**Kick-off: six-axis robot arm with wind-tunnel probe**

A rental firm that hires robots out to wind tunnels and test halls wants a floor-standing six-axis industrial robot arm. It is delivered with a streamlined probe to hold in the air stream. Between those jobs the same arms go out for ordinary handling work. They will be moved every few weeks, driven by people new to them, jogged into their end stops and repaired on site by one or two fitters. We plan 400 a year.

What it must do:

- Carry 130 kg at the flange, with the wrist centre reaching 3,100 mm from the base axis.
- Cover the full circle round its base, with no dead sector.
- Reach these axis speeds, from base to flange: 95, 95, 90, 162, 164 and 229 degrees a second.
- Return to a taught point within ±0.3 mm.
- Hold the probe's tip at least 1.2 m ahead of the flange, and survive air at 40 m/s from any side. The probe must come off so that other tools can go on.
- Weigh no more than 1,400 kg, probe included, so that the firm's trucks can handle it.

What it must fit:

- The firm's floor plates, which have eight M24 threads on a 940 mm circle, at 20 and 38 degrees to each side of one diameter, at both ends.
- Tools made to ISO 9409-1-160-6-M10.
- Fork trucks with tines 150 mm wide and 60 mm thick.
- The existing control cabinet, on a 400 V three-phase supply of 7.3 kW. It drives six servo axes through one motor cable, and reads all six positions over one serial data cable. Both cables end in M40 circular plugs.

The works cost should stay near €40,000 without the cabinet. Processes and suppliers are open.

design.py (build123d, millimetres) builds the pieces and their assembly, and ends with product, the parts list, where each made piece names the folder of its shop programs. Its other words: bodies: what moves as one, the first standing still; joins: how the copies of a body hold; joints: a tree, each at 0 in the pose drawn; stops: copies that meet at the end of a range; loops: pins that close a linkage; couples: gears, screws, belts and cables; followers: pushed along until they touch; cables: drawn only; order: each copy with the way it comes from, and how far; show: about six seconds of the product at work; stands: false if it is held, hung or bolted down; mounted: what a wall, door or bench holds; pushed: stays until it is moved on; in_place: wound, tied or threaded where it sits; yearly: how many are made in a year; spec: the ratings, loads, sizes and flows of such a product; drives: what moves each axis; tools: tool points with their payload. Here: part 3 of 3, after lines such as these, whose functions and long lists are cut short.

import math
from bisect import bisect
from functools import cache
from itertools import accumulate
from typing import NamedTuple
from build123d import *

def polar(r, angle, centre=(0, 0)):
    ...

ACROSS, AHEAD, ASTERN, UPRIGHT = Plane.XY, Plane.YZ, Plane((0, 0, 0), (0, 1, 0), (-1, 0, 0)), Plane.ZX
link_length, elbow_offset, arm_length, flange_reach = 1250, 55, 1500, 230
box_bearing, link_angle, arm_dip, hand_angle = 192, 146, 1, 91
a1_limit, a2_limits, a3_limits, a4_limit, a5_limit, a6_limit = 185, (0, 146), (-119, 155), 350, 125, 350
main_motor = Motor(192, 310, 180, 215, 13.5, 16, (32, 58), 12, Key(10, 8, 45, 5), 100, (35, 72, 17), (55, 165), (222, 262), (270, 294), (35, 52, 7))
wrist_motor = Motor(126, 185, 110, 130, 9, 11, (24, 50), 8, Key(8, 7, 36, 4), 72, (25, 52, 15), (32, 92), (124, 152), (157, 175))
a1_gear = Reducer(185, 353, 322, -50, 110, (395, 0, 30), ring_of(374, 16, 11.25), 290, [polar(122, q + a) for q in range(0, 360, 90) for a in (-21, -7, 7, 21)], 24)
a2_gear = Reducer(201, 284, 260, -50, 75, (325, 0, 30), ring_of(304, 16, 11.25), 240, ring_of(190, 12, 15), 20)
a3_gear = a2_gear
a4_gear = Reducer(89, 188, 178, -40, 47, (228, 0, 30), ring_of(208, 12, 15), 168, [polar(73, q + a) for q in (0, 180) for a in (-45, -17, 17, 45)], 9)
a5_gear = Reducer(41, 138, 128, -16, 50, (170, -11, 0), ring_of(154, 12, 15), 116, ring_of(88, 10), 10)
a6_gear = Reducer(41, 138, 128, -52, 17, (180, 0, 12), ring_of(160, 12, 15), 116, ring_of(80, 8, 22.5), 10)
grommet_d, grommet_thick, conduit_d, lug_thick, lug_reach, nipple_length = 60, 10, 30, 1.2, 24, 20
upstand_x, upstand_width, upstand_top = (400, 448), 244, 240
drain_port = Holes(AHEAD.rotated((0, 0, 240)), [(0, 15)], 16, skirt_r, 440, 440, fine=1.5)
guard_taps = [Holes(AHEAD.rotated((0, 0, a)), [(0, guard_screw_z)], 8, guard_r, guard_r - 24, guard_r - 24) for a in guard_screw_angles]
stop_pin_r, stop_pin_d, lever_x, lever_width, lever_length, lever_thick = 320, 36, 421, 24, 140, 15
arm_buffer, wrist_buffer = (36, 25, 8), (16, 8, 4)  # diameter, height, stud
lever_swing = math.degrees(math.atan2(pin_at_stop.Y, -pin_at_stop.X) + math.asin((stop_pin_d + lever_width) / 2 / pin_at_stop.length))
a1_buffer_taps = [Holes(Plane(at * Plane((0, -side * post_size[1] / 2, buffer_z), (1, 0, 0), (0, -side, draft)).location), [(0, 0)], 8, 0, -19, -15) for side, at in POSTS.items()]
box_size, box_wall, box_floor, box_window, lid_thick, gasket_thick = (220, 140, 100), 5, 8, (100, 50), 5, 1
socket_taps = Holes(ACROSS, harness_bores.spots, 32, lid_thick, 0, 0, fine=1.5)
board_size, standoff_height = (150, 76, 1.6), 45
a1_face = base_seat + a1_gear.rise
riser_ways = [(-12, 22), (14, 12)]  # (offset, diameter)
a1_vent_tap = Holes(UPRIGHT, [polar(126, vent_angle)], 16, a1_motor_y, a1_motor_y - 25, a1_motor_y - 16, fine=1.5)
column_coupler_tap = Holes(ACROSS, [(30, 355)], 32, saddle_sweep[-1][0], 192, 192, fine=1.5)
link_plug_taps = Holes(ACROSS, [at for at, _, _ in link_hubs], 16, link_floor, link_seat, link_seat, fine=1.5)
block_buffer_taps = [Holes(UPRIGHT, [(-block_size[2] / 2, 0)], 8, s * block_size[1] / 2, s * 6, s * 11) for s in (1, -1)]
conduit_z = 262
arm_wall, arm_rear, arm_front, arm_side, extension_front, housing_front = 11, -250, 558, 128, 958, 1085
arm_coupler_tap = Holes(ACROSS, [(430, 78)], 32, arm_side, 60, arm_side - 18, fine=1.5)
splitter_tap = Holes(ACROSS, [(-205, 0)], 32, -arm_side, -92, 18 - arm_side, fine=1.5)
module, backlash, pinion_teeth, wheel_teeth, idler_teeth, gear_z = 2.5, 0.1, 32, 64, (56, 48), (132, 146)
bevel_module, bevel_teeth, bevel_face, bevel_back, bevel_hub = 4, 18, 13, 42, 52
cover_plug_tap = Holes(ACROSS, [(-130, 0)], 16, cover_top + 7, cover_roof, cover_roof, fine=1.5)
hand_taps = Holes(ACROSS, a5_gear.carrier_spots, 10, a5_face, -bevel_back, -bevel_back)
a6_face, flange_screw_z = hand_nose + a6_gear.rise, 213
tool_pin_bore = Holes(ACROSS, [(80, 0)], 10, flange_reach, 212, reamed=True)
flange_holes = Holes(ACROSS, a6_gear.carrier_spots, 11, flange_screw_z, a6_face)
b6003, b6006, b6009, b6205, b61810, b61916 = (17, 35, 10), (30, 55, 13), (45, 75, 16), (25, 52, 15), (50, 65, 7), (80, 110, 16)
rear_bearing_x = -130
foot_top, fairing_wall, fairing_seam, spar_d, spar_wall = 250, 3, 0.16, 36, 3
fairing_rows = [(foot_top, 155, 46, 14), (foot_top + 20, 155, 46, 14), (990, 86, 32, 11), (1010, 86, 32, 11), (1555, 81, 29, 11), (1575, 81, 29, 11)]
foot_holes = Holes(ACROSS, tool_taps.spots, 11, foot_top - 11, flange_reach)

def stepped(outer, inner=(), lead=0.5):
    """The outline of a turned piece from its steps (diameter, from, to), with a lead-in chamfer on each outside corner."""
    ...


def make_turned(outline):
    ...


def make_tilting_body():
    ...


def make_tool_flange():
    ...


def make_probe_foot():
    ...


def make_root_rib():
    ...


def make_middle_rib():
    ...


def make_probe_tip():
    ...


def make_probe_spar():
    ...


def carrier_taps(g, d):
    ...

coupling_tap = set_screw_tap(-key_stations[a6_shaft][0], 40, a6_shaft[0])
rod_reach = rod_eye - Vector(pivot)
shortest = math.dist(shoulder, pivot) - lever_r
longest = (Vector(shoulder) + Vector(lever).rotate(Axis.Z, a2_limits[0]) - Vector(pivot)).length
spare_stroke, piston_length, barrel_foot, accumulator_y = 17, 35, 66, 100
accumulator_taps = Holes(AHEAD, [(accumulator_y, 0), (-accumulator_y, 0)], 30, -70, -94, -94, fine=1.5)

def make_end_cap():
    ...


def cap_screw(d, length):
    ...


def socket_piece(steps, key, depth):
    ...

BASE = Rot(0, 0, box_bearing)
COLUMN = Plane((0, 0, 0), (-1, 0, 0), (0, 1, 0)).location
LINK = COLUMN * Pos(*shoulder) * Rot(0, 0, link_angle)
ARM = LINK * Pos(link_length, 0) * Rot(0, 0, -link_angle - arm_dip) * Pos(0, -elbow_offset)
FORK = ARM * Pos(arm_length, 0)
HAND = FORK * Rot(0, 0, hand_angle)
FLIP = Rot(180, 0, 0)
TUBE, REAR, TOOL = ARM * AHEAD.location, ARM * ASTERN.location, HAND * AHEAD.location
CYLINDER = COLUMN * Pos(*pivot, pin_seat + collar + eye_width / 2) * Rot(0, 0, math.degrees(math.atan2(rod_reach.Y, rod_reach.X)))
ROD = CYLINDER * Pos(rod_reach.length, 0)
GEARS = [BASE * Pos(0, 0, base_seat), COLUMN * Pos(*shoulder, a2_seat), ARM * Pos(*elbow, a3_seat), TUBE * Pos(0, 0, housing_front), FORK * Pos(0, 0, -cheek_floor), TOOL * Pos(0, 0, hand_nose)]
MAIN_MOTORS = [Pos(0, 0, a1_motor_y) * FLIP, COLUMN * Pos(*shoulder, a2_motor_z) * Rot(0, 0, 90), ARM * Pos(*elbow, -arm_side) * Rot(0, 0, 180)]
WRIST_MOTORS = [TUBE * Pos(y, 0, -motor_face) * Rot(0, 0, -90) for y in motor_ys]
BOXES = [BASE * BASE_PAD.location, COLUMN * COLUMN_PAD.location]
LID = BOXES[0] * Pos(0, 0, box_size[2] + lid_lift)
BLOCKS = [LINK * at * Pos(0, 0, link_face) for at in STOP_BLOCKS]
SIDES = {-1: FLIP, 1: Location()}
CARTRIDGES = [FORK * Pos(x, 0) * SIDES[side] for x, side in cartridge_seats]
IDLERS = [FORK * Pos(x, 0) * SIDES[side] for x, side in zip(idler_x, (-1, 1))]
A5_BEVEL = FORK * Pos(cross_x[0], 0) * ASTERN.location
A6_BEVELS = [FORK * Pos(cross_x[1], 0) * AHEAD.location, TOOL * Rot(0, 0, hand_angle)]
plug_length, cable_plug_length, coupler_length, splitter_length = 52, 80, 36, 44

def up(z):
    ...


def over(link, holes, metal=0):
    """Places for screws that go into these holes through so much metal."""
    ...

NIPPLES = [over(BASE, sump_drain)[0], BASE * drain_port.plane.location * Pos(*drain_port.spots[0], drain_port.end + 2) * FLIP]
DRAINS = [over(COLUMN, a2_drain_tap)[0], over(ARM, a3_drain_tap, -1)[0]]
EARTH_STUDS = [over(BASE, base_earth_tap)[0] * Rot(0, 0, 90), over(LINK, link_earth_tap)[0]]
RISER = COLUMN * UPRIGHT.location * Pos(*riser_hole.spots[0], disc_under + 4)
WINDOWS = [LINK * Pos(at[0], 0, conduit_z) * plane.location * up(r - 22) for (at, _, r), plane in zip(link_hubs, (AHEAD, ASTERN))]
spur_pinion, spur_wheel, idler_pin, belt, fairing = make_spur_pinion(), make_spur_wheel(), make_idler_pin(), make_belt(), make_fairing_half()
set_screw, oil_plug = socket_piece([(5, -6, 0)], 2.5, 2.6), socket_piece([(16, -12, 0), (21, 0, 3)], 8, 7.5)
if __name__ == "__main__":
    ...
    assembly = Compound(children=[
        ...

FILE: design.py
        *[at * oil_plug for link, taps in [(BASE, drain_port), (LINK, link_plug_taps), (FORK * FLIP, cover_plug_tap), (FORK, cover_plug_tap), (COLUMN, a1_vent_tap)] for at in over(link, taps)],  # Oil plug
        *[at * plug for plug in [socket_piece([(16, -10, 0)], 8, 5)] for at in DRAINS],  # Drain plug
        HAND * make_tilting_body(),  # Tilting body-1
        *[at * cap_screw(10, 60) for at in over(HAND, hand_taps, a5_gear.rise - 5)],  # Tilting body screw
        TOOL * make_tool_flange(),  # Tool flange-1
        *[at * cap_screw(10, 25) for at in over(TOOL, flange_holes)],  # Tool flange screw
        TOOL * up(a6_face + 1) * make_end_cap(),  # End cap-1
        TOOL * make_probe_foot(),  # Probe foot-1
        over(TOOL, tool_pin_bore, -12)[0] * make_turned(stepped([(10, 0, 24)])),  # Probe dowel-1
        *[at * cap_screw(10, 25) for at in over(TOOL, foot_holes)],  # Probe screw
        TOOL * up(foot_top) * make_probe_spar(),  # Probe spar-1
        TOOL * up(foot_top) * make_root_rib(),  # Root rib-1
        TOOL * up(fairing_rows[2][0]) * make_middle_rib(),  # Middle rib-1
        TOOL * up(fairing_rows[4][0]) * make_probe_tip(),  # Probe tip-1
        *[HAND * side * fairing for side in SIDES.values()],  # Fairing half
    ])


# The product

def spot(link, x=0, y=0, z=0):
    return [round(v, 4) for v in (link * Pos(x, y, z)).position]


def way(link, x=0, y=0, z=1):
    return [round(v, 7) for v in ((link * Pos(x, y, z)).position - link.position).normalized()]


def some(piece, last, first=1):
    return [f"{piece}-{k}" for k in range(first, last + 1)]


def put(copies, link=None, travel=60):
    """A step of assembly, from the link's +z side, or from its -z side if the travel is negative."""
    step = {"put": [copies] if isinstance(copies, str) else copies}
    return step if link is None else step | {"from": way(link, z=travel), "travel": abs(travel)}


def group(name, *steps):
    return {"group": name, "steps": list(steps)}


def made(material, finish, *names):
    return {name: {"folder": name.lower().replace(" ", "_"), "material": material, "finish": finish} for name in names}


def bought(name, material, finish, grams, **more):
    return {"bought": name, "material": material, "finish": finish, "grams": grams, **more}


def thread(male, d, pitch, start, end, at=(0, 0)):
    return {"male": male, "d": d, "pitch": pitch, "from": [*at, start], "to": [*at, end]}


def threads_of(h):
    return [{"male": False, "d": h.d, "pitch": h.pitch, "from": spot(h.plane.location, *at, h.start), "to": spot(h.plane.location, *at, h.tap)} for at in h.spots]


def motor_pieces(size, m, name, grams):
    parts = [("housing", "aluminium", BLACK), ("stator", "steel", "copper"), ("rotor", "steel", "steel"), ("bearing", "steel", "steel"), ("brake", "steel", "blackened steel"), ("resolver", "steel", "brass"),
             ("seal", "rubber FKM", "black rubber")]
    pieces = {f"{size} motor {part}": bought(name, material, finish, g) for (part, material, finish), g in zip(parts, grams)}
    pieces[f"{size} motor housing"]["threads"] = [thread(True, 23, 1, z, z + 10, (x, y)) for x, y, z in m.sockets]
    pieces[f"{size} motor rotor"]["threads"] = threads_of(m.centre_tap)
    return pieces


def reducer_pieces(axis, g, kind, rating, finish, tap, grams):
    name = f"{kind} cycloidal reducer, {g.ratio} to 1, {rating} N m, with angular-contact main bearings"
    threads = threads_of(carrier_taps(g, tap)) if tap else []
    return {f"{axis} reducer case": bought(name, "steel", finish, grams[0]), f"{axis} reducer carrier": bought(name, "steel", "steel", grams[1], threads=threads),
            f"{axis} main bearing": bought(name, "steel", "steel", grams[2]), f"{axis} lip seal": bought(name, "rubber FKM", "black rubber", 60),
            f"{axis} O-ring": bought(name, "rubber FKM", "black rubber", 8), input_of(axis)[:-2]: bought(name, "steel", "steel", grams[3]),
            **({"A4 rear cover": bought(name, "steel", "steel", 620), "A4 input seal": bought(name, "rubber FKM", "black rubber", 40)} if g == a4_gear else {})}


def input_of(axis):
    return f"{axis} input {'pinion' if axis < 'A4' else 'shaft'}-1"


def case_of(axis):
    return [f"{axis} reducer case-1", *some(f"{axis} main bearing", 2), f"{axis} lip seal-1", f"{axis} O-ring-1"]


def reducer(axis):
    return [*case_of(axis), f"{axis} reducer carrier-1"] + [input_of(axis)] * (axis >= "A4")


def stator_of(size, k):
    return [*(f"{size} motor {part}-{k}" for part in ("housing", "stator", "brake", "resolver")), *some(f"{size} motor bearing", 2 * k, 2 * k - 1)] + [f"Main motor seal-{k}"] * (size == "Main")


def motor(size, k):
    return [*stator_of(size, k), f"{size} motor rotor-{k}"]


def with_pinion(k):
    at = MAIN_MOTORS[k - 1]
    return group(f"A{k} motor", put(motor("Main", k)), put(input_of(f"A{k}"), at), put(f"Pinion screw-{k}", at, 220), put(some("Motor plug", 2 * k, 2 * k - 1), at, 15))


def inner_ring(size, k=1):
    return f"Bearing {size} inner ring-{k}"


def outer_ring(size, k=1):
    return f"Bearing {size} outer ring-{k}"


def bearing(size, k=1):
    return [inner_ring(size, k), outer_ring(size, k)]


def cross_shaft(k, gear):
    return [f"Bevel shaft-{k}", f"Bearing spacer-{k}", f"Gear key-{k}", f"Gear circlip-{k}", inner_ring(6205, 2 * k - 1), inner_ring(6205, 2 * k), gear]


def cartridge_steps(k):
    at = CARTRIDGES[k - 1]
    return [group(f"cartridge {k}", put(f"Bearing cartridge-{k}"), put(bearing(6205, 2 * k - 1), at, 90), put(f"Bearing spacer-{k}", at, 80), put(bearing(6205, 2 * k), at), put(f"Bore circlip-{k}", at, 20),
                  put(f"Bevel shaft-{k}", at, -130), put(f"Gear key-{k}", at * AHEAD.location, 8)),
            put(f"@cartridge {k}", at, 140), put(some("Cartridge screw", 4 * k, 4 * k - 3), at)]


def hinge(name, on, moves, link, limits=None):
    return {"name": name, "type": "hinge", "on": on, "moves": moves, "at": spot(link), "axis": way(link)} | ({"range": list(limits)} if limits else {})


def spinning(name, on, link):
    return hinge(name, on, name, link)


def geared(follows, drive, ratio, *between_, **more):
    return {"follows": follows, "drive": drive, "ratio": ratio, "between": list(between_), **more}


def cable(d, *through):
    return {"d": d, "finish": "black rubber", "through": list(through)}


def via(body_name, link, point, direction):
    return [body_name, spot(link, *point), way(link, *direction)]


def round_a1(body_name, r, angle, z, turn):
    return via(body_name, Rot(0, 0, angle), (r, 0, z), (0, turn, 0))


def into_plug(body_name, link, m, k):
    x, y, z = m.sockets[k]
    return via(body_name, link, (x, y, z + plug_length), (0, 0, -1))


def floor_cable(k, d, *course):
    ways = [(b[0] - a[0], b[1] - a[1], 0) for a, b in zip(course[:1] + course, course[1:] + course[-1:])]
    return cable(d, via("base", LID, (*socket_taps.spots[k], lid_thick + 16 + cable_plug_length), (0, 0, 1)), *[via("base", WORLD, (*at, d / 2 + 1), ahead) for at, ahead in zip(course, ways)])


def a1_loop(k, d):
    """From a socket, round the pedestal and back in a rolling loop, and up through the column's disc. The bight rolls 143 degrees over A1's range."""
    x, z = socket_taps.spots[k][0], 105 + 30 * k
    return cable(d, via("base", LID, (x, 0, -15), (0, 0, -1)), via("base", BOXES[0], (x, 0, -40), (0, 0, -1)), round_a1("base", 305 + 20 * k, box_bearing + 24 + 6 * k, z + 20, 1),
                 *[round_a1("base", 395, box_bearing + a, z, 1) for a in (70, 110, 150, 190, 230)], via("base", Rot(0, 0, box_bearing + 244), (308, 0, z + 22), (-1, 0, 0.2)),
                 *[round_a1("column", 240, box_bearing + a, z + 40, -1) for a in (228, 190)],
                 *[via("column", RISER, (riser_ways[k][0], 0, h), (0, 0, 1)) for h in (0, grommet_thick)], via("column", BOXES[1], (-34 + 24 * k, -10, box_floor - 22), (0, 0, 1)))


def earth_lead(body_name, stud, *through):
    return cable(5, *through, via(body_name, stud, (lug_reach, 0, 4), (-1, 0, 0))) | {"finish": "green rubber"}


def from_box(u, v):
    return via("column", BOXES[1], (u, v, box_floor - 22), (0, 0, -1))


def from_splitter(angle):
    x, y = polar(33, angle, splitter_tap.spots[0])
    return via("arm", ARM, (x, y, -arm_side - 14), (*polar(1, angle), 0))


board_plugs = [(x, side * 30) for side in (1, -1) for x in (-42, -14, 14, 42)][:7]  # six resolvers, then supply and data


def board_lead(x, y):
    side, top = math.copysign(1, y), box_floor + standoff_height + board_size[2]
    return cable(3, via("column", BOXES[1], (0.9 * x, side * 22, box_floor + 10), (0, side, 0)), via("column", BOXES[1], (x, side * 52, top - 6), (0, 0, 1)),
                 via("column", BOXES[1], (x, side * 52, top + 12), (0, 0, 1)), via("column", BOXES[1], (x, side * 41, top + 23), (0, -side, 0)), via("column", BOXES[1], (x, y, top + 12), (0, 0, -1)),
                 via("column", BOXES[1], (x, y, top), (0, 0, -1)))


ORANGE, BLACK, WORLD = "#ee6f24 paint", "black paint", Location()
IRON, ALLOY, GEAR_STEEL, ALUMINIUM = "ductile iron", "aluminium A356", "case-hardening steel 16MnCr5", "aluminium 6061-T6"
BALANCER = "hydropneumatic counterbalance cylinder 63/32 x 250, 100 bar, with two 1 litre accumulators"
CONNECTOR = "circular connector M40, keyed, 630 V 36 A a contact"
a1_angle, a3_angle = 360 - box_bearing, link_angle + arm_dip
screws = {"Guard screw": "M8x20", "Box screw": "M8x20", "Lid screw": "M6x16", "Connector screw": "M4x10", "Board screw": "M3x8", "A1 case screw": "M12x50", "A2 case screw": "M12x50",
          "A3 case screw": "M12x50", "A4 case screw": "M8x45", "A5 case screw": "M8x25", "A6 case screw": "M8x25", "Main motor screw": "M12x30",
          "Column screw": "M16x60", "Bracket screw with thread lock": "M16x35", "Shoulder flange screw": "M16x60", "Elbow flange screw": "M16x60", "Stop block screw": "M12x40", "Motor plate screw": "M8x35",
          "Extension screw": "M12x45", "Wrist housing screw": "M12x45", "Fork screw": "M10x200", "Cartridge screw": "M6x20", "Cover screw": "M6x25", "Tilting body screw": "M10x60",
          "Tool flange screw": "M10x25", "Pinion screw": "M12x30", "Probe screw": "M10x25", "Earth screw": "M8x12"}
bearing_seats = [(61810, 1, "A5 shaft pulley-1", "A4 shaft pulley-1"), (6006, 1, "A5 shaft-1", "A4 reducer carrier-1"), (6003, 1, "A6 shaft-1", "Wrist fork-1"),
                 (61916, 1, "Bearing cartridge-3", "Tilting body-1"), (6204, 1, "Idler pin-1", "A5 idler gear-1"), (6204, 2, "Idler pin-2", "A6 idler gear-1"),
                 *[(6205, k, f"Bevel shaft-{(k + 1) // 2}", f"Bearing cartridge-{(k + 1) // 2}") for k in range(1, 7)]]
KEY_SIDE, SCREW_SIDE = AHEAD.location, UPRIGHT.location

product = {
    "name": "Six-axis industrial robot arm with a wind-tunnel probe",
    "yearly": 400,
    "pieces": {
        **made(IRON, ORANGE, "Base", "Column", "Link arm"),
        **made(ALLOY, ORANGE, "Arm housing", "Arm extension", "Wrist housing", "Wrist fork", "Side cover", "Tilting body"),
        **made(ALLOY, BLACK, "Junction box"),
        **made(ALUMINIUM, ORANGE, "Motor plate", "Probe tip"),
        **made(ALUMINIUM, BLACK, "Probe foot"),
        **made(ALUMINIUM, "aluminium", "Probe spar", "Root rib", "Middle rib"),
        **made("aluminium 5052-H32", BLACK, "Box lid", "Connector plate"),
        **made("mild steel S235", BLACK, "Ring guard", "Fork pocket", "Pocket bracket", "Tine stop"),
        **made("mild steel S235", "#5a5a60 paint", "Guard rim"),
        **made("alloy steel 42CrMo4", "blackened steel", "Trailing stop", "Stop pin"),
        **made("steel C45", "blackened steel", "Stop block", "Bearing cartridge", "Bearing spacer", "A4 motor pulley", "A5 motor pulley", "A4 shaft pulley", "A5 shaft pulley"),

        **made("alloy steel 42CrMo4", "steel", "A4 shaft", "A5 shaft", "A6 shaft", "Idler pin"),
        **made("alloy steel 42CrMo4", "blackened steel", "Tool flange", "Counterbalance pin"),
        **made(GEAR_STEEL, "steel", "Bevel shaft", "A5 bevel gear", "A6 bevel gear", "Spur pinion", "Spur wheel", "A5 idler gear", "A6 idler gear"),
        **made("acetal (POM)", "white plastic", "Outer steady bush", "Inner steady bush"),
        **made("ABS", "#e2b007 plastic", "Fairing half"),
        **made("rubber NBR", "black rubber", "Box gasket"),
        **made("FR4", "green", "Resolver board"),
        **motor_pieces("Main", main_motor, "AC servomotor 400 V 6 kW, 26 N m, 3300 rpm, with resolver, shaft seal and 24 V brake 60 N m", (6000, 11000, 7500, 290, 3300, 250, 20)),
        **motor_pieces("Wrist", wrist_motor, "AC servomotor 400 V 2.5 kW, 9.5 N m, 3300 rpm, with resolver and 24 V brake 15 N m", (1900, 3000, 2300, 130, 900, 250)),
        **reducer_pieces("A1", a1_gear, "two-stage", 7000, "steel", 16, (29000, 62000, 4000, 900)),
        **reducer_pieces("A2", a2_gear, "two-stage", 4900, ORANGE, 16, (14000, 37000, 2300, 900)),
        **reducer_pieces("A3", a3_gear, "long-pinion two-stage", 4900, ORANGE, 16, (14000, 37000, 2300, 3000)),
        **reducer_pieces("A4", a4_gear, "sealed hollow", 1100, "steel", 10, (4700, 9500, 330, 750)),
        **reducer_pieces("A5", a5_gear, "single-stage", 900, "steel", 0, (1600, 3500, 290, 550)),
        **reducer_pieces("A6", a6_gear, "single-stage", 650, "blackened steel", 10, (2000, 4000, 290, 1050)),
        "Counterbalance cylinder": bought(BALANCER, "steel", BLACK, 21000, threads=threads_of(accumulator_taps)), "Counterbalance rod": bought(BALANCER, "steel", "chrome", 4200),
        "Accumulator": bought(BALANCER, "steel", BLACK, 6000, threads=[thread(True, 30, 1.5, -70, -90)]), "Eye bearing": bought(BALANCER, "steel", "steel", 200),
        # Cap screws from M8 are class 10.9. Pinion, set, shoulder and tool flange screws take medium thread lock too
        **{name: {"bought": f"ISO4762 {size}", "finish": "blackened steel"} for name, size in screws.items()},
        **{f"Bearing {size} {part} ring": {"bought": f"BEARING {size}"} for size in (6003, 6204, 6205) for part in ("inner", "outer")},
        **{f"Bearing {size} {part} ring": bought(f"sealed ball bearing {size}-2RS, {b[0]} x {b[1]} x {b[2]}", "steel", "steel", grams * share)
           for size, b, grams in [(6006, b6006, 120), (6009, b6009, 250), (61810, b61810, 52), (61916, b61916, 380)] for part, share in [("inner", 0.3), ("outer", 0.7)]},
        **{name: bought(f"polyurethane stop buffer {d} x {h}, stud M{stud}", "rubber", "black rubber", grams, threads=[thread(True, stud, pitch, 0, -1.5 * stud)])
           for name, (d, h, stud), pitch, grams in [("A1 buffer", arm_buffer, 1.25, 50), ("Arm buffer", arm_buffer, 1.25, 50), ("A5 buffer", wrist_buffer, 0.7, 4)]},
        "Set screw": {"bought": "ISO4026 M5x6"}, "Plate dowel": {"bought": "ISO2338 8x24"}, "Probe dowel": {"bought": "ISO2338 10x24"},
        "Wrist motor screw": bought("socket head screw with waisted shank DIN 7964 M8x25, thread 10 long", "steel", "blackened steel", 13, threads=[thread(True, 8, 1.25, -15, -25)]),
        "Shoulder screw": bought("shoulder screw ISO 7379 16 x 16, M12", "steel", "blackened steel", 70, threads=[thread(True, 12, 1.75, 0, -16)]),
        "Oil plug": bought("screw plug DIN 908 M16x1.5 with sealing ring", "steel", "blackened steel", 22, threads=[thread(True, 16, 1.5, 0, -12)]),
        "Drain plug": bought("taper screw plug DIN906 M16x1.5, steel, hexagon socket 8", "steel", "blackened steel", 12, threads=[thread(True, 16, 1.5, 0, -10)]),
        "Hose nipple": bought("hose nipple M16x1.5 for 10 mm oil hose", "brass", "brass", 30, threads=[thread(True, 16, 1.5, 0, -10)]),
        "Face O-ring": bought("O-ring 112 x 3, FKM", "rubber FKM", "black rubber", 5),
        "Earth lug": bought("ring terminal DIN 46234 8-10, protective earth", "copper", "copper", 4),
        "Riser grommet": bought("slit cable grommet for a 60 hole, cables 22 and 12", "rubber NBR", "black rubber", 30),
        "Conduit grommet": bought("slit cable grommet for a 60 hole, conduit 30", "rubber NBR", "black rubber", 28),
        "Standoff": bought("hexagon standoff M3 x 45, male and female", "brass", "brass", 10, threads=[thread(True, 3, 0.5, 0, -6), thread(False, 3, 0.5, standoff_height, standoff_height - 8)]),
        "Shaft key": bought("parallel key DIN 6885 A 5 x 5 x 18", "steel", "steel", 3), "Gear key": bought("parallel key DIN 6885 A 6 x 6 x 22", "steel", "steel", 6),
        "Gear circlip": bought("external circlip DIN 471 20 x 1.2", "spring steel", "blackened steel", 1.3),
        "Pin circlip": bought("external circlip DIN 471 40 x 1.75", "spring steel", "blackened steel", 6),
        "Bore circlip": bought("internal circlip DIN 472 52 x 2", "spring steel", "blackened steel", 9),
        "Hand circlip": bought("internal circlip DIN 472 110 x 4", "spring steel", "blackened steel", 70),
        "Pinion seal": bought("rotary shaft seal 50 x 72 x 8, type A, fkm", "rubber FKM", "black rubber", 37),
        "End cap": bought("bore sealing cap VK 40 x 7, rubber-covered steel", "rubber NBR", "black rubber", 14),
        "Toothed belt": bought("timing belt HTD 8M, 8 mm pitch, 20 wide, endless, 544 long, 68 teeth", "rubber", "black rubber", 55, flexible=True),
        "Coupling": bought("rigid keyed shaft coupling 24 / 17", "steel", "steel", 480, threads=threads_of(coupling_tap)),
        "Motor plug": bought("circular motor plug M23, keyed, 630 V 30 A", "zinc", "nickel", 110, threads=[thread(False, 23, 1, 0, 10)]),
        "Harness socket": bought(CONNECTOR, "zinc", BLACK, 260, threads=[thread(True, 32, 1.5, 0, -20)]), "Cable plug": bought(CONNECTOR, "zinc", BLACK, 380),
        "Harness connector": bought("bulkhead connector with terminal block, keyed, 630 V 36 A a contact", "PA6-GF30 V0", "grey plastic", 190),
        "Conduit connector": bought("conduit connector M32, keyed, 630 V 30 A a contact", "PA6-GF30 V0", "black plastic", 120, threads=[thread(True, 32, 1.5, 0, -14)]),
        "Harness splitter": bought("eight-way junction connector M32, 630 V 30 A a contact", "PA6-GF30 V0", "dark grey plastic", 200, threads=[thread(True, 32, 1.5, 0, -14)]),
    },
    "bodies": {
        "base": ["Base-1"],
        "trailing stop": ["Trailing stop-1"],
        "column": ["Column-1", "A1 reducer carrier-1", *case_of("A2"), *stator_of("Main", 1), *stator_of("Main", 2), *some("Motor plug", 4), *some("Main motor screw", 8), *some("Column screw", 16),
                   *some("A2 case screw", 16), "Stop pin-1", *some("Pocket bracket", 2), *some("Fork pocket", 2), "Tine stop-1", *some("Bracket screw with thread lock", 4), "Counterbalance pin-1", "Pin circlip-1", "Conduit connector-1", "Riser grommet-1", "Oil plug-6", "Drain plug-1",
                   "Junction box-2", "Box gasket-2", "Box lid-1", *some("Box screw", 8, 5), *some("Lid screw", 8, 5), "Harness connector-1", *some("Connector screw", 2), *some("Standoff", 4), "Resolver board-1", *some("Board screw", 4)],
        **{f"A{k} rotor": [f"Main motor rotor-{k}", f"A{k} input pinion-1", f"Pinion screw-{k}"] for k in (1, 2, 3)},
        "link arm": ["Link arm-1", "A2 reducer carrier-1", "A3 reducer carrier-1", *some("Shoulder flange screw", 12), *some("Elbow flange screw", 12), *some("Stop block", 2), *some("Stop block screw", 4),
                     *some("Arm buffer", 4), "Counterbalance pin-2", "Pin circlip-2", *some("Oil plug", 3, 2), *some("Conduit grommet", 2), *some("Face O-ring", 2), "Earth lug-2", "Earth screw-2"],
        "cylinder": ["Counterbalance cylinder-1", *some("Accumulator", 2), "Eye bearing-1"],
        "piston": ["Counterbalance rod-1", "Eye bearing-2"],
        "arm": ["Arm housing-1", "Arm extension-1", "Wrist housing-1", "Motor plate-1", "Pinion seal-1", *case_of("A3"), *case_of("A4"), "A4 rear cover-1", "A4 input seal-1", *stator_of("Main", 3), *[c for k in (1, 2, 3) for c in stator_of("Wrist", k)],
                *some("Motor plug", 12, 5), *some("Main motor screw", 12, 9), *some("Wrist motor screw", 12), *some("A3 case screw", 16), *some("A4 case screw", 12), *some("Motor plate screw", 8),
                *some("Plate dowel", 2), *some("Extension screw", 8), *some("Wrist housing screw", 8), "Conduit connector-2", "Harness splitter-1", "Drain plug-2", outer_ring(6009), *some("Toothed belt", 2)],
        "A4 rotor": ["Wrist motor rotor-1", "A4 motor pulley-1", "Set screw-1"],
        "A5 rotor": ["Wrist motor rotor-2", "A5 motor pulley-1", "Set screw-2"],
        "A4 shaft": ["A4 shaft-1", "A4 shaft pulley-1", "Set screw-3", *some("Shaft key", 2), inner_ring(6009), outer_ring(61810), "A4 input shaft-1"],
        "A5 shaft": ["A5 shaft-1", "A5 shaft pulley-1", "A5 bevel gear-1", *some("Set screw", 5, 4), *some("Shaft key", 4, 3), inner_ring(61810), inner_ring(6006), "Outer steady bush-1"],
        "A6 rotor": ["Wrist motor rotor-3", "Coupling-1", "A6 shaft-1", "A6 bevel gear-1", "Set screw-6", "Set screw-8", *some("Shaft key", 6, 5), inner_ring(6003), *some("Inner steady bush", 2)],
        "fork": ["Wrist fork-1", "Face O-ring-3", "A4 reducer carrier-1", *case_of("A5"), *some("Fork screw", 8), *some("A5 case screw", 12), *some("A5 buffer", 2), *some("Bearing cartridge", 3), *some("Bore circlip", 3),
                 *some("Cartridge screw", 12), *some("Idler pin", 2), *some("Gear circlip", 5, 4), *some("Side cover", 2), *some("Cover screw", 34), *some("Oil plug", 5, 4),
                 outer_ring(6006), outer_ring(6003), inner_ring(61916), *some("Bearing 6205 outer ring", 6), *some("Bearing 6204 inner ring", 2)],
        "A5 cross shaft": cross_shaft(1, "Spur pinion-1"), "A6 cross shaft": cross_shaft(2, "Spur pinion-2"), "A6 centre shaft": cross_shaft(3, "Spur wheel-2"),
        "A5 idler": ["A5 idler gear-1", outer_ring(6204, 1)], "A6 idler": ["A6 idler gear-1", outer_ring(6204, 2)],
        "A5 input": ["A5 input shaft-1", "Spur wheel-1", "Gear circlip-6"],
        "hand": ["Tilting body-1", "A5 reducer carrier-1", *some("Tilting body screw", 10), *case_of("A6"), *some("A6 case screw", 12), outer_ring(61916), "Hand circlip-1"],
        "A6 input": ["A6 input shaft-1", "A6 bevel gear-2", "Set screw-7"],
        "flange": ["Tool flange-1", "A6 reducer carrier-1", *some("Tool flange screw", 8), "End cap-1", "Probe foot-1", "Probe dowel-1", *some("Probe screw", 6), "Probe spar-1", "Root rib-1", "Middle rib-1", "Probe tip-1",
                   *some("Fairing half", 2)],
    },
    # A1 to A3 run in oil and the wrist in grease. The flanges of the main motors, of A1's, A5's and A6's carriers, of A4's rear cover and of the side covers have liquid sealant
    "joins": [
        ["Riser grommet-1", "Column-1", "press"], *[[copy, "Link arm-1", "press"] for copy in some("Conduit grommet", 2)],
        *[[f"Guard rim-{k}", f"Ring guard-{k}", "weld"] for k in (1, 2)],  # MIG stitch welds
        *[[f"Fork pocket-{k}", f"Pocket bracket-{k}", "weld"] for k in (1, 2)],  # MIG fillet welds
        ["Tine stop-1", "Fork pocket-2", "weld"],  # MIG, all round
        ["Stop pin-1", "Column-1", "press"], ["Counterbalance pin-1", "Column-1", "press"], ["Counterbalance pin-2", "Link arm-1", "press"], ["Pinion seal-1", "Arm housing-1", "press"],
        *[[copy, "Wrist fork-1", "press"] for copy in some("Idler pin", 2)], *[[copy, "Arm housing-1", "press"] for copy in some("Plate dowel", 2)], ["Probe dowel-1", "Tool flange-1", "press"],
        ["End cap-1", "Tool flange-1", "press"],
        # The inner ring of the 61916 is a push fit, and floats on its cartridge
        *[join for size, k, shaft, housing in bearing_seats for join in ([inner_ring(size, k), shaft, "press"], [outer_ring(size, k), housing, "press"])], [inner_ring(6009), "A4 shaft-1", "press"],
        *[[f"{kind} circlip-{k}", copy, "snap"] for kind, copies in [("Pin", some("Counterbalance pin", 2)), ("Bore", some("Bearing cartridge", 3)), ("Hand", ["Tilting body-1"]),
          ("Gear", [*some("Bevel shaft", 3), *some("Idler pin", 2), "A5 input shaft-1"])] for k, copy in enumerate(copies, 1)],
        ["Outer steady bush-1", "A5 shaft-1", "snap"], *[[copy, "A6 shaft-1", "snap"] for copy in some("Inner steady bush", 2)],
        *[["Probe spar-1", copy, "glue"] for copy in ("Probe foot-1", "Root rib-1", "Middle rib-1", "Probe tip-1")],  # epoxy
        *[[half, rib, "glue"] for half in some("Fairing half", 2) for rib in ("Root rib-1", "Middle rib-1", "Probe tip-1")], [*some("Fairing half", 2), "glue"],
    ],
    "joints": [
        hinge("A1", "base", "column", up(a1_face), (-a1_limit - a1_angle, a1_limit - a1_angle)),
        hinge("A2", "column", "link arm", GEARS[1], [a - link_angle for a in a2_limits]),
        hinge("A3", "link arm", "arm", GEARS[2], [a3_angle - a for a in a3_limits[::-1]]),
        hinge("A4", "arm", "fork", GEARS[3], (-a4_limit, a4_limit)),
        hinge("A5", "fork", "hand", FORK, (-a5_limit - hand_angle, a5_limit - hand_angle)),
        hinge("A6", "hand", "flange", GEARS[5], (-a6_limit, a6_limit)),
        hinge("trailing stop", "base", "trailing stop", BASE * Pos(lever_x, 0, upstand_top), (-lever_swing, lever_swing)),
        hinge("counterbalance swing", "column", "cylinder", CYLINDER),
        {"name": "counterbalance stroke", "type": "slide", "on": "cylinder", "moves": "piston", "at": spot(CYLINDER, 360), "axis": way(CYLINDER, 1, 0, 0),
         "range": [shortest - spare_stroke - rod_reach.length, longest + spare_stroke - rod_reach.length]},
        spinning("A1 rotor", "column", MAIN_MOTORS[0]), spinning("A2 rotor", "column", MAIN_MOTORS[1]), spinning("A3 rotor", "arm", MAIN_MOTORS[2]),
        # The A6 rotor and the A5 shaft each run in a bearing in the arm and another in the fork
        spinning("A4 rotor", "arm", WRIST_MOTORS[0]), spinning("A5 rotor", "arm", WRIST_MOTORS[1]), spinning("A6 rotor", "fork", A6_BEVELS[0] * up(bevel_hub)),
        spinning("A4 shaft", "arm", TUBE * up(rear_bearing_x)), spinning("A5 shaft", "fork", GEARS[3]),
        spinning("A5 cross shaft", "fork", CARTRIDGES[0] * FLIP), spinning("A5 idler", "fork", IDLERS[0] * FLIP), spinning("A5 input", "fork", GEARS[4]),
        spinning("A6 cross shaft", "fork", CARTRIDGES[1]), spinning("A6 idler", "fork", IDLERS[1]), spinning("A6 centre shaft", "fork", FORK), spinning("A6 input", "hand", GEARS[5]),
    ],
    "loops": [{"between": ["piston", "link arm"], "at": spot(ROD), "axis": way(ROD)}],
    "stops": [{"joint": "trailing stop", "at": side * lever_swing, "between": ["Trailing stop-1", copy]} for side, copy in zip((-1, 1), some("A1 buffer", 2))],
    "followers": [{"joint": "trailing stop", "between": ["Trailing stop-1", "Stop pin-1"], "pushed": True}],
    # The wrist is coupled: A4's angle adds to the turn of the A5 and A6 rotors, and A5's to that of the A6 centre shaft. Each couple names its main drive only
    "couples": [
        geared("A1 rotor", "A1", 1 - a1_gear.ratio, input_of("A1"), "A1 reducer carrier-1", unit=True),
        geared("A2 rotor", "A2", a2_gear.ratio, input_of("A2"), "A2 reducer carrier-1", unit=True),
        geared("A3 rotor", "A3", -a3_gear.ratio, input_of("A3"), "A3 reducer carrier-1", unit=True),
        geared("A4 shaft", "A4", -a4_gear.ratio, input_of("A4"), "A4 reducer carrier-1", unit=True),
        geared("A5 input", "A5", -a5_gear.ratio, input_of("A5"), "A5 reducer carrier-1", unit=True),
        geared("A6 input", "A6", -a6_gear.ratio, input_of("A6"), "A6 reducer carrier-1", unit=True),
        geared("A5 idler", "A5 input", -wheel_teeth / idler_teeth[0], "A5 idler gear-1", "Spur wheel-1"),
        geared("A5 cross shaft", "A5 idler", -idler_teeth[0] / pinion_teeth, "Spur pinion-1", "A5 idler gear-1"),
        geared("A5 shaft", "A5 cross shaft", -1, "A5 bevel gear-1", "Bevel shaft-1"),
        geared("A6 centre shaft", "A6 input", -1, "Bevel shaft-3", "A6 bevel gear-2"),
        geared("A6 idler", "A6 centre shaft", -wheel_teeth / idler_teeth[1], "A6 idler gear-1", "Spur wheel-2"),
        geared("A6 cross shaft", "A6 idler", -idler_teeth[1] / pinion_teeth, "Spur pinion-2", "A6 idler gear-1"),
        geared("A6 rotor", "A6 cross shaft", -1, "A6 bevel gear-1", "Bevel shaft-2"),
        *[{"follows": f"{axis} rotor", "drive": f"{axis} shaft", "between": [f"{axis} motor pulley-1", f"{axis} shaft pulley-1"], "belt": copy} for axis, copy in zip(("A4", "A5"), some("Toothed belt", 2))],
    ],
    # The counterbalance gives A2 up to 5900 N m besides. The A6 motor turns with A5 as well as with A4
    "drives": [{"joint": joint, "by": [f"{size} motor stator-{k}", f"{size} motor rotor-{k}"], "rated": rated, "peak": peak, "speed": speed, "brake": True, **dict(zip(["with"], other))}
               for joint, size, k, rated, peak, speed, *other in [
        ("A1", "Main", 1, 3700, 9000, 95), ("A2", "Main", 2, 4400, 11000, 95), ("A3", "Main", 3, 4400, 11000, 90),
        ("A4", "Wrist", 1, 950, 2300, 162), ("A5", "Wrist", 2, 850, 2000, 164, "A4"), ("A6", "Wrist", 3, 600, 1400, 229, "A4")]],
    "tools": [{"on": "Tool flange-1", "at": spot(TOOL, z=flange_reach), "payload_kg": 130}],
    # Supplies, all from the cabinet, whose two-channel stop circuit cuts the amplifiers and lets the brakes close:
    #   motors: six amplifiers on a 600 V link, 400 V, peak 30 A for A1 to A3 and 16 A for A4 to A6, by the motor cable
    #   brakes: one 24 V 6 A output, by a pair in each motor lead
    #   resolver board: 24 V 0.3 A and an RS-485 line, by the data cable; it feeds and reads six resolvers at 5 V
    #   protective earth: a core of the motor cable, to studs on the base and the link arm, and to column and arm by the motors' housings
    # A1 and A2 have their leads from the column's box. A3 to A6 have theirs from the splitter, by the conduit in the link arm.
    "cables": [
        floor_cable(0, 22, (-900, 200), (-860, 900), (-780, 1600), (-1040, 1980), (-1430, 2100), (-1760, 1920), (-1800, 1450), (-1520, 1030), (-1270, 560), (-1460, 0), (-1720, -250)),
        floor_cable(1, 12, (-980, 150), (-1030, 750), (-1450, 1110), (-1670, 1500), (-1400, 1850), (-1070, 1550), (-1110, 1070), (-1210, 520), (-1420, -50), (-1700, -300), (-1930, -480)),
        a1_loop(0, 22), a1_loop(1, 12),
        earth_lead("base", EARTH_STUDS[0], via("base", LID, (-41, 0, -15), (0, 0, -1)), via("base", BOXES[0], (-41, 0, -55), (0, 0, -1))),
        earth_lead("link arm", EARTH_STUDS[1], via("link arm", LINK, (112, 0, conduit_z - conduit_d / 2 - 1), (-1, 0, -0.4))),  # a core that leaves the conduit at its grommet
        cable(14, via("base", NIPPLES[0], (0, 0, 8), (0, 0, 1)), via("base", NIPPLES[1], (0, -2, 380), (0, 0, -1)), via("base", NIPPLES[1], (0, 0, 8), (0, 0, -1))),  # A1's oil hose, drawn as a cable
        *[board_lead(*at) for at in board_plugs],
        *[cable(d, from_box(36 - 18 * k, -10), via("column", COLUMN, (-200, 385, 16 - 32 * k), (1, 0, 0)), into_plug("column", MAIN_MOTORS[0], main_motor, 1 - k)) for k, d in enumerate((12, 8))],
        *[cable(d, from_box(-36 + 16 * k, 12), via("column", COLUMN, (-60, 590 + 20 * k, -150), (1, 0.3, 0)), via("column", COLUMN, (195, 815 + 20 * k, -80), (1, 1, 0.3)),
                into_plug("column", MAIN_MOTORS[1], main_motor, k)) for k, d in enumerate((12, 8))],
        *[cable(d, from_box(36 - 18 * k, 12), via("column", COLUMN, (-130, 400 - 20 * k, 112), (1, -0.3, 0.3)), via("column", COLUMN, (-30, 361 - 14 * k, 125), (1, 0, 0)),
                via("column", over(COLUMN, column_coupler_tap)[0], (0, 6 - 14 * k, -14), (0, 0, 1))) for k, d in enumerate((16, 10))],
        cable(conduit_d, via("column", over(COLUMN, column_coupler_tap)[0], (0, 0, coupler_length), (0, 0, 1)), via("column", COLUMN, (230, 360, 410), (1, 0.1, 0.1)),
              via("column", COLUMN, (370, 520, 500), (0, 1, 0.5)), via("link arm", LINK, (0, 0, 400), (0, 0, -1)), via("link arm", LINK, (116, 0, conduit_z), (1, 0, 0)),
              via("link arm", LINK, (620, -10, conduit_z), (1, 0, 0)), via("link arm", LINK, (link_length - 116, 0, conduit_z), (1, 0, 0)), via("link arm", LINK, (link_length, 0, 385), (0, 0, 1)),
              via("arm", ARM, (215, 66, 520), (1, 0, 0)), via("arm", over(ARM, arm_coupler_tap)[0], (0, 0, 220), (0, 0, -1)), via("arm", over(ARM, arm_coupler_tap)[0], (0, 0, coupler_length), (0, 0, -1))),
        *[cable(d, via("arm", over(ARM, arm_coupler_tap)[0], (0, 6 - 14 * k, -14), (0, 0, -1)), via("arm", over(ARM, arm_coupler_tap)[0], (0, 6 - 14 * k, -60), (0, 0, -1)),
                via("arm", ARM, (340, 86 - 16 * k, -10), (-1, 0, 0)), via("arm", ARM, (-112, 142 - 16 * k, -52), (-1, 0, 0)), via("arm", ARM, (24 * k - 205, 70 - 8 * k, -54 - 18 * k), (0, -1, 0)),
                via("arm", over(ARM, splitter_tap)[0], (0, 14 * k - 6, -14), (0, 0, 1))) for k, d in enumerate((16, 10))],
        *[cable(d, via("arm", over(ARM, splitter_tap)[0], (0, 12 - 24 * k, splitter_length), (0, 0, 1)), into_plug("arm", MAIN_MOTORS[2], main_motor, k)) for k, d in enumerate((12, 8))],
        *[cable(d, from_splitter(angle + 24 * k), into_plug("arm", at, wrist_motor, k)) for at, angle in zip(WRIST_MOTORS, (108, 228, 168)) for k, d in enumerate((10, 8))],
    ],
    "order": [
        put("Base-1"), *[put(copy, at, 20) for copy, at in zip(some("Hose nipple", 2), NIPPLES)], put("Oil plug-1", NIPPLES[1], -30), put("Earth lug-1", WORLD), put("Earth screw-1", WORLD),
        put(reducer("A1"), WORLD, 200), put(some("A1 case screw", 16), WORLD),
        *[put(copy, over(BASE, taps)[0], 20) for copy, taps in zip(some("A1 buffer", 2), a1_buffer_taps)], put("Trailing stop-1", WORLD), put("Shoulder screw-1", WORLD),
        put("Junction box-1", BOXES[0]), put(some("Box screw", 4), BOXES[0], 130), put("Box gasket-1", LID), put("Connector plate-1", LID), put([*some("Lid screw", 4), *some("Harness socket", 2)], LID),
        group("column", put("Column-1"), put(["Stop pin-1", "Riser grommet-1"], WORLD, -60), put("Oil plug-6", WORLD, 750), put("Drain plug-1", COLUMN, -280),
              put(["Counterbalance pin-1", "Conduit connector-1"], COLUMN, 80)),
        put("@column", WORLD, 100), put(some("Column screw", 16), WORLD, 750),
        *[step for k, side in [(1, 1), (2, -1)] for step in (group(f"guard {k}", put(f"Ring guard-{k}"), put(f"Guard rim-{k}", WORLD)), put(f"@guard {k}", BASE * SCREW_SIDE, side * 520))],
        *[put(copy, over(BASE, taps)[0], 30) for copy, taps in zip(some("Guard screw", 6), guard_taps)],
        with_pinion(1), put("@A1 motor", WORLD, 850), put(some("Main motor screw", 4), WORLD, 750),
        put(reducer("A2"), COLUMN, 200), put(some("A2 case screw", 16), COLUMN, 100), with_pinion(2), put("@A2 motor", COLUMN, -380), put(some("Main motor screw", 8, 5), COLUMN, -350),
        group("link arm", put("Link arm-1"), put("Counterbalance pin-2", LINK, 180), put(some("Stop block", 2), LINK, -40), put(some("Stop block screw", 4), LINK, -60),
              *[put(copy, at, 20) for copy, at in zip(some("Arm buffer", 4), [over(place, taps)[0] for place in BLOCKS for taps in block_buffer_taps])]),
        put("Face O-ring-1", LINK), put("@link arm", LINK, 150), put([*some("Shoulder flange screw", 12), "Oil plug-2", "Earth lug-2"], LINK, 200), put("Earth screw-2", LINK, 200),
        with_pinion(3),
        group("arm", put("Arm housing-1"), put("Drain plug-2", DRAINS[1], 30), put("Pinion seal-1", ARM, 100), put(reducer("A3"), ARM, 280), put([*some("A3 case screw", 16), "Conduit connector-2", "Face O-ring-2"], ARM, 80),
              put("@A3 motor", ARM, -270), put([*some("Main motor screw", 12, 9), "Harness splitter-1"], ARM, -350), put(some("Plate dowel", 2), REAR)),
        put("@arm", ARM, -100), put([*some("Elbow flange screw", 12), "Oil plug-3"], LINK, 200), *[put(copy, at, -40) for copy, at in zip(some("Conduit grommet", 2), WINDOWS)],
        put("Arm extension-1", TUBE), put(some("Extension screw", 8), TUBE, 450), put("Wrist housing-1", TUBE), put(some("Wrist housing screw", 8), TUBE, 170),
        group("A4 gear unit", put(reducer("A4")), put(bearing(6006), TUBE, 30), put(["A4 rear cover-1", "A4 input seal-1"], TUBE, -30)),
        put("@A4 gear unit", TUBE, 80), put([*some("A4 case screw", 12), "Face O-ring-3"], TUBE),
        group("A4 shaft", put("A4 shaft-1"), put(bearing(6009), REAR), put(some("Shaft key", 2), TUBE * KEY_SIDE, 20), put("A4 shaft pulley-1", REAR), put("Set screw-3", REAR * SCREW_SIDE, 30)),
        put("@A4 shaft", REAR, 1350),
        group("A5 pulley", put("A5 shaft pulley-1"), put(bearing(61810), TUBE, 70)),
        group("A5 shaft", put("A5 shaft-1"), put("Outer steady bush-1", TUBE, 760), put("Shaft key-3", TUBE * KEY_SIDE, 20), put("@A5 pulley", REAR), put("Set screw-4", REAR * SCREW_SIDE, 30)),
        put("@A5 shaft", REAR, 1500), put("Shaft key-4", TUBE * KEY_SIDE, 20), put("A5 bevel gear-1", TUBE, 100), put("Set screw-5", A5_BEVEL * SCREW_SIDE, 30),
        group("A6 shaft", put("A6 shaft-1"), put("Inner steady bush-1", REAR, 540), put("Inner steady bush-2", TUBE, 560), put("Shaft key-5", TUBE * KEY_SIDE, 20), put("Coupling-1", REAR),
              put("Set screw-8", REAR * SCREW_SIDE, 30)),
        put("@A6 shaft", REAR, 1600), put("Shaft key-6", TUBE * KEY_SIDE, 20), put("A6 bevel gear-1", TUBE), put("Set screw-6", TUBE * SCREW_SIDE, 40), put(bearing(6003), TUBE, 30),
        group("fork", put("Wrist fork-1"), put("Idler pin-1", FORK, -60), put("Idler pin-2", FORK), put(some("A5 buffer", 2), TUBE, 30)), put("@fork", TUBE, 220), put(some("Fork screw", 8), TUBE, 220),
        *cartridge_steps(1), *cartridge_steps(2),
        group("A6 gear unit", put(reducer("A6")), put("A6 bevel gear-2", TOOL, -50), put("Set screw-7", A6_BEVELS[1] * SCREW_SIDE, 40)),
        group("hand", put("Tilting body-1"), put(bearing(61916), FORK, 40), put("Hand circlip-1", FORK, 20), put("@A6 gear unit", TOOL, 190), put(some("A6 case screw", 12), TOOL),
              put("Tool flange-1", TOOL), put([*some("Tool flange screw", 8), "End cap-1"], TOOL)),
        put("@hand", TUBE, 240), put(reducer("A5"), FORK, -100), put([*some("A5 case screw", 12), *some("Tilting body screw", 10)], FORK, -100), *cartridge_steps(3),
        group("A5 idler", put("A5 idler gear-1"), put(bearing(6204, 1), FORK, -30)), group("A6 idler", put("A6 idler gear-1"), put(bearing(6204, 2), FORK, 30)),
        put(["Spur pinion-1", "Spur wheel-1"], FORK, -60), put("@A5 idler", FORK, -60), put(["Gear circlip-1", "Gear circlip-4", "Gear circlip-6"], FORK, -20),
        put("Side cover-1", FORK, -60), put([*some("Cover screw", 17), "Oil plug-4"], FORK, -60),
        put(["Spur pinion-2", "Spur wheel-2"], FORK), put("@A6 idler", FORK), put(["Gear circlip-2", "Gear circlip-3", "Gear circlip-5"], FORK, 20),
        put("Side cover-2", FORK), put([*some("Cover screw", 34, 18), "Oil plug-5"], FORK),
        put("Motor plate-1", REAR), put(some("Motor plate screw", 8), REAR),
        *[step for k, axis in [(1, "A4"), (2, "A5")] for step in (
            group(f"{axis} motor", put(motor("Wrist", k)), put(f"{axis} motor pulley-1", TUBE), put(f"Set screw-{k}", REAR * SCREW_SIDE, 30)), put(f"@{axis} motor", REAR, 130))],
        {"put": some("Toothed belt", 2), "in_place": "threaded"},  # looped on through the middle motor's opening
        put(motor("Wrist", 3), REAR, 80), put(some("Wrist motor screw", 12), REAR, 220),
        put(["Counterbalance cylinder-1", "Counterbalance rod-1", *some("Accumulator", 2), *some("Eye bearing", 2)], COLUMN, 150), put(some("Pin circlip", 2), COLUMN, 20),
        *[step for k, side in [(1, -1), (2, 1)] for step in (
            group(f"pocket {k}", put(f"Pocket bracket-{k}"), put(f"Fork pocket-{k}", COLUMN, side * 30), *[put("Tine stop-1", COLUMN * AHEAD.location)] * (k == 2)), put(f"@pocket {k}", COLUMN, side * 60), put(some("Bracket screw with thread lock", 2 * k, 2 * k - 1), COLUMN, side * 60))],
        put("Junction box-2", BOXES[1], 120), put([*some("Box screw", 8, 5), "Harness connector-1"], BOXES[1], 130), put([*some("Connector screw", 2), *some("Standoff", 4)], BOXES[1], 120),
        put("Resolver board-1", BOXES[1]), put(some("Board screw", 4), BOXES[1]), put("Box gasket-2", BOXES[1]), put("Box lid-1", BOXES[1]), put(some("Lid screw", 8, 5), BOXES[1]),
        *[put(some("Motor plug", 2 * k, 2 * k - 1), at, 15) for k, at in enumerate(WRIST_MOTORS, 4)], put(some("Cable plug", 2), LID, 30),
        put("Probe dowel-1", TOOL), put("Probe foot-1", TOOL), put(some("Probe screw", 6), TOOL), put("Probe spar-1", TOOL), put("Root rib-1", TOOL, 1350), put("Middle rib-1", TOOL, 600), put("Probe tip-1", TOOL),
        put("Fairing half-1", HAND, -60), put("Fairing half-2", HAND),
    ],
    "show": [
        {"move": {"A1": -30, "A2": -85, "A3": 80, "A5": -86}, "seconds": 1.6},
        {"move": {"A1": -85, "A2": -95, "A3": 95, "A4": 90, "A5": -40, "A6": -90}, "seconds": 1.6},
        {"move": {"A1": 10, "A2": -60, "A3": 85, "A4": -45, "A5": -130, "A6": 90}, "seconds": 1.8},
        {"move": {"A1": 0, "A2": 0, "A3": 0, "A4": 0, "A5": 0, "A6": 0}, "seconds": 1.6},
    ],
    "stands": False,
    "mounted": ["Base-1"],
    "spec": {"grams": 1274000, "volts": 400, "watts": 7300},
}
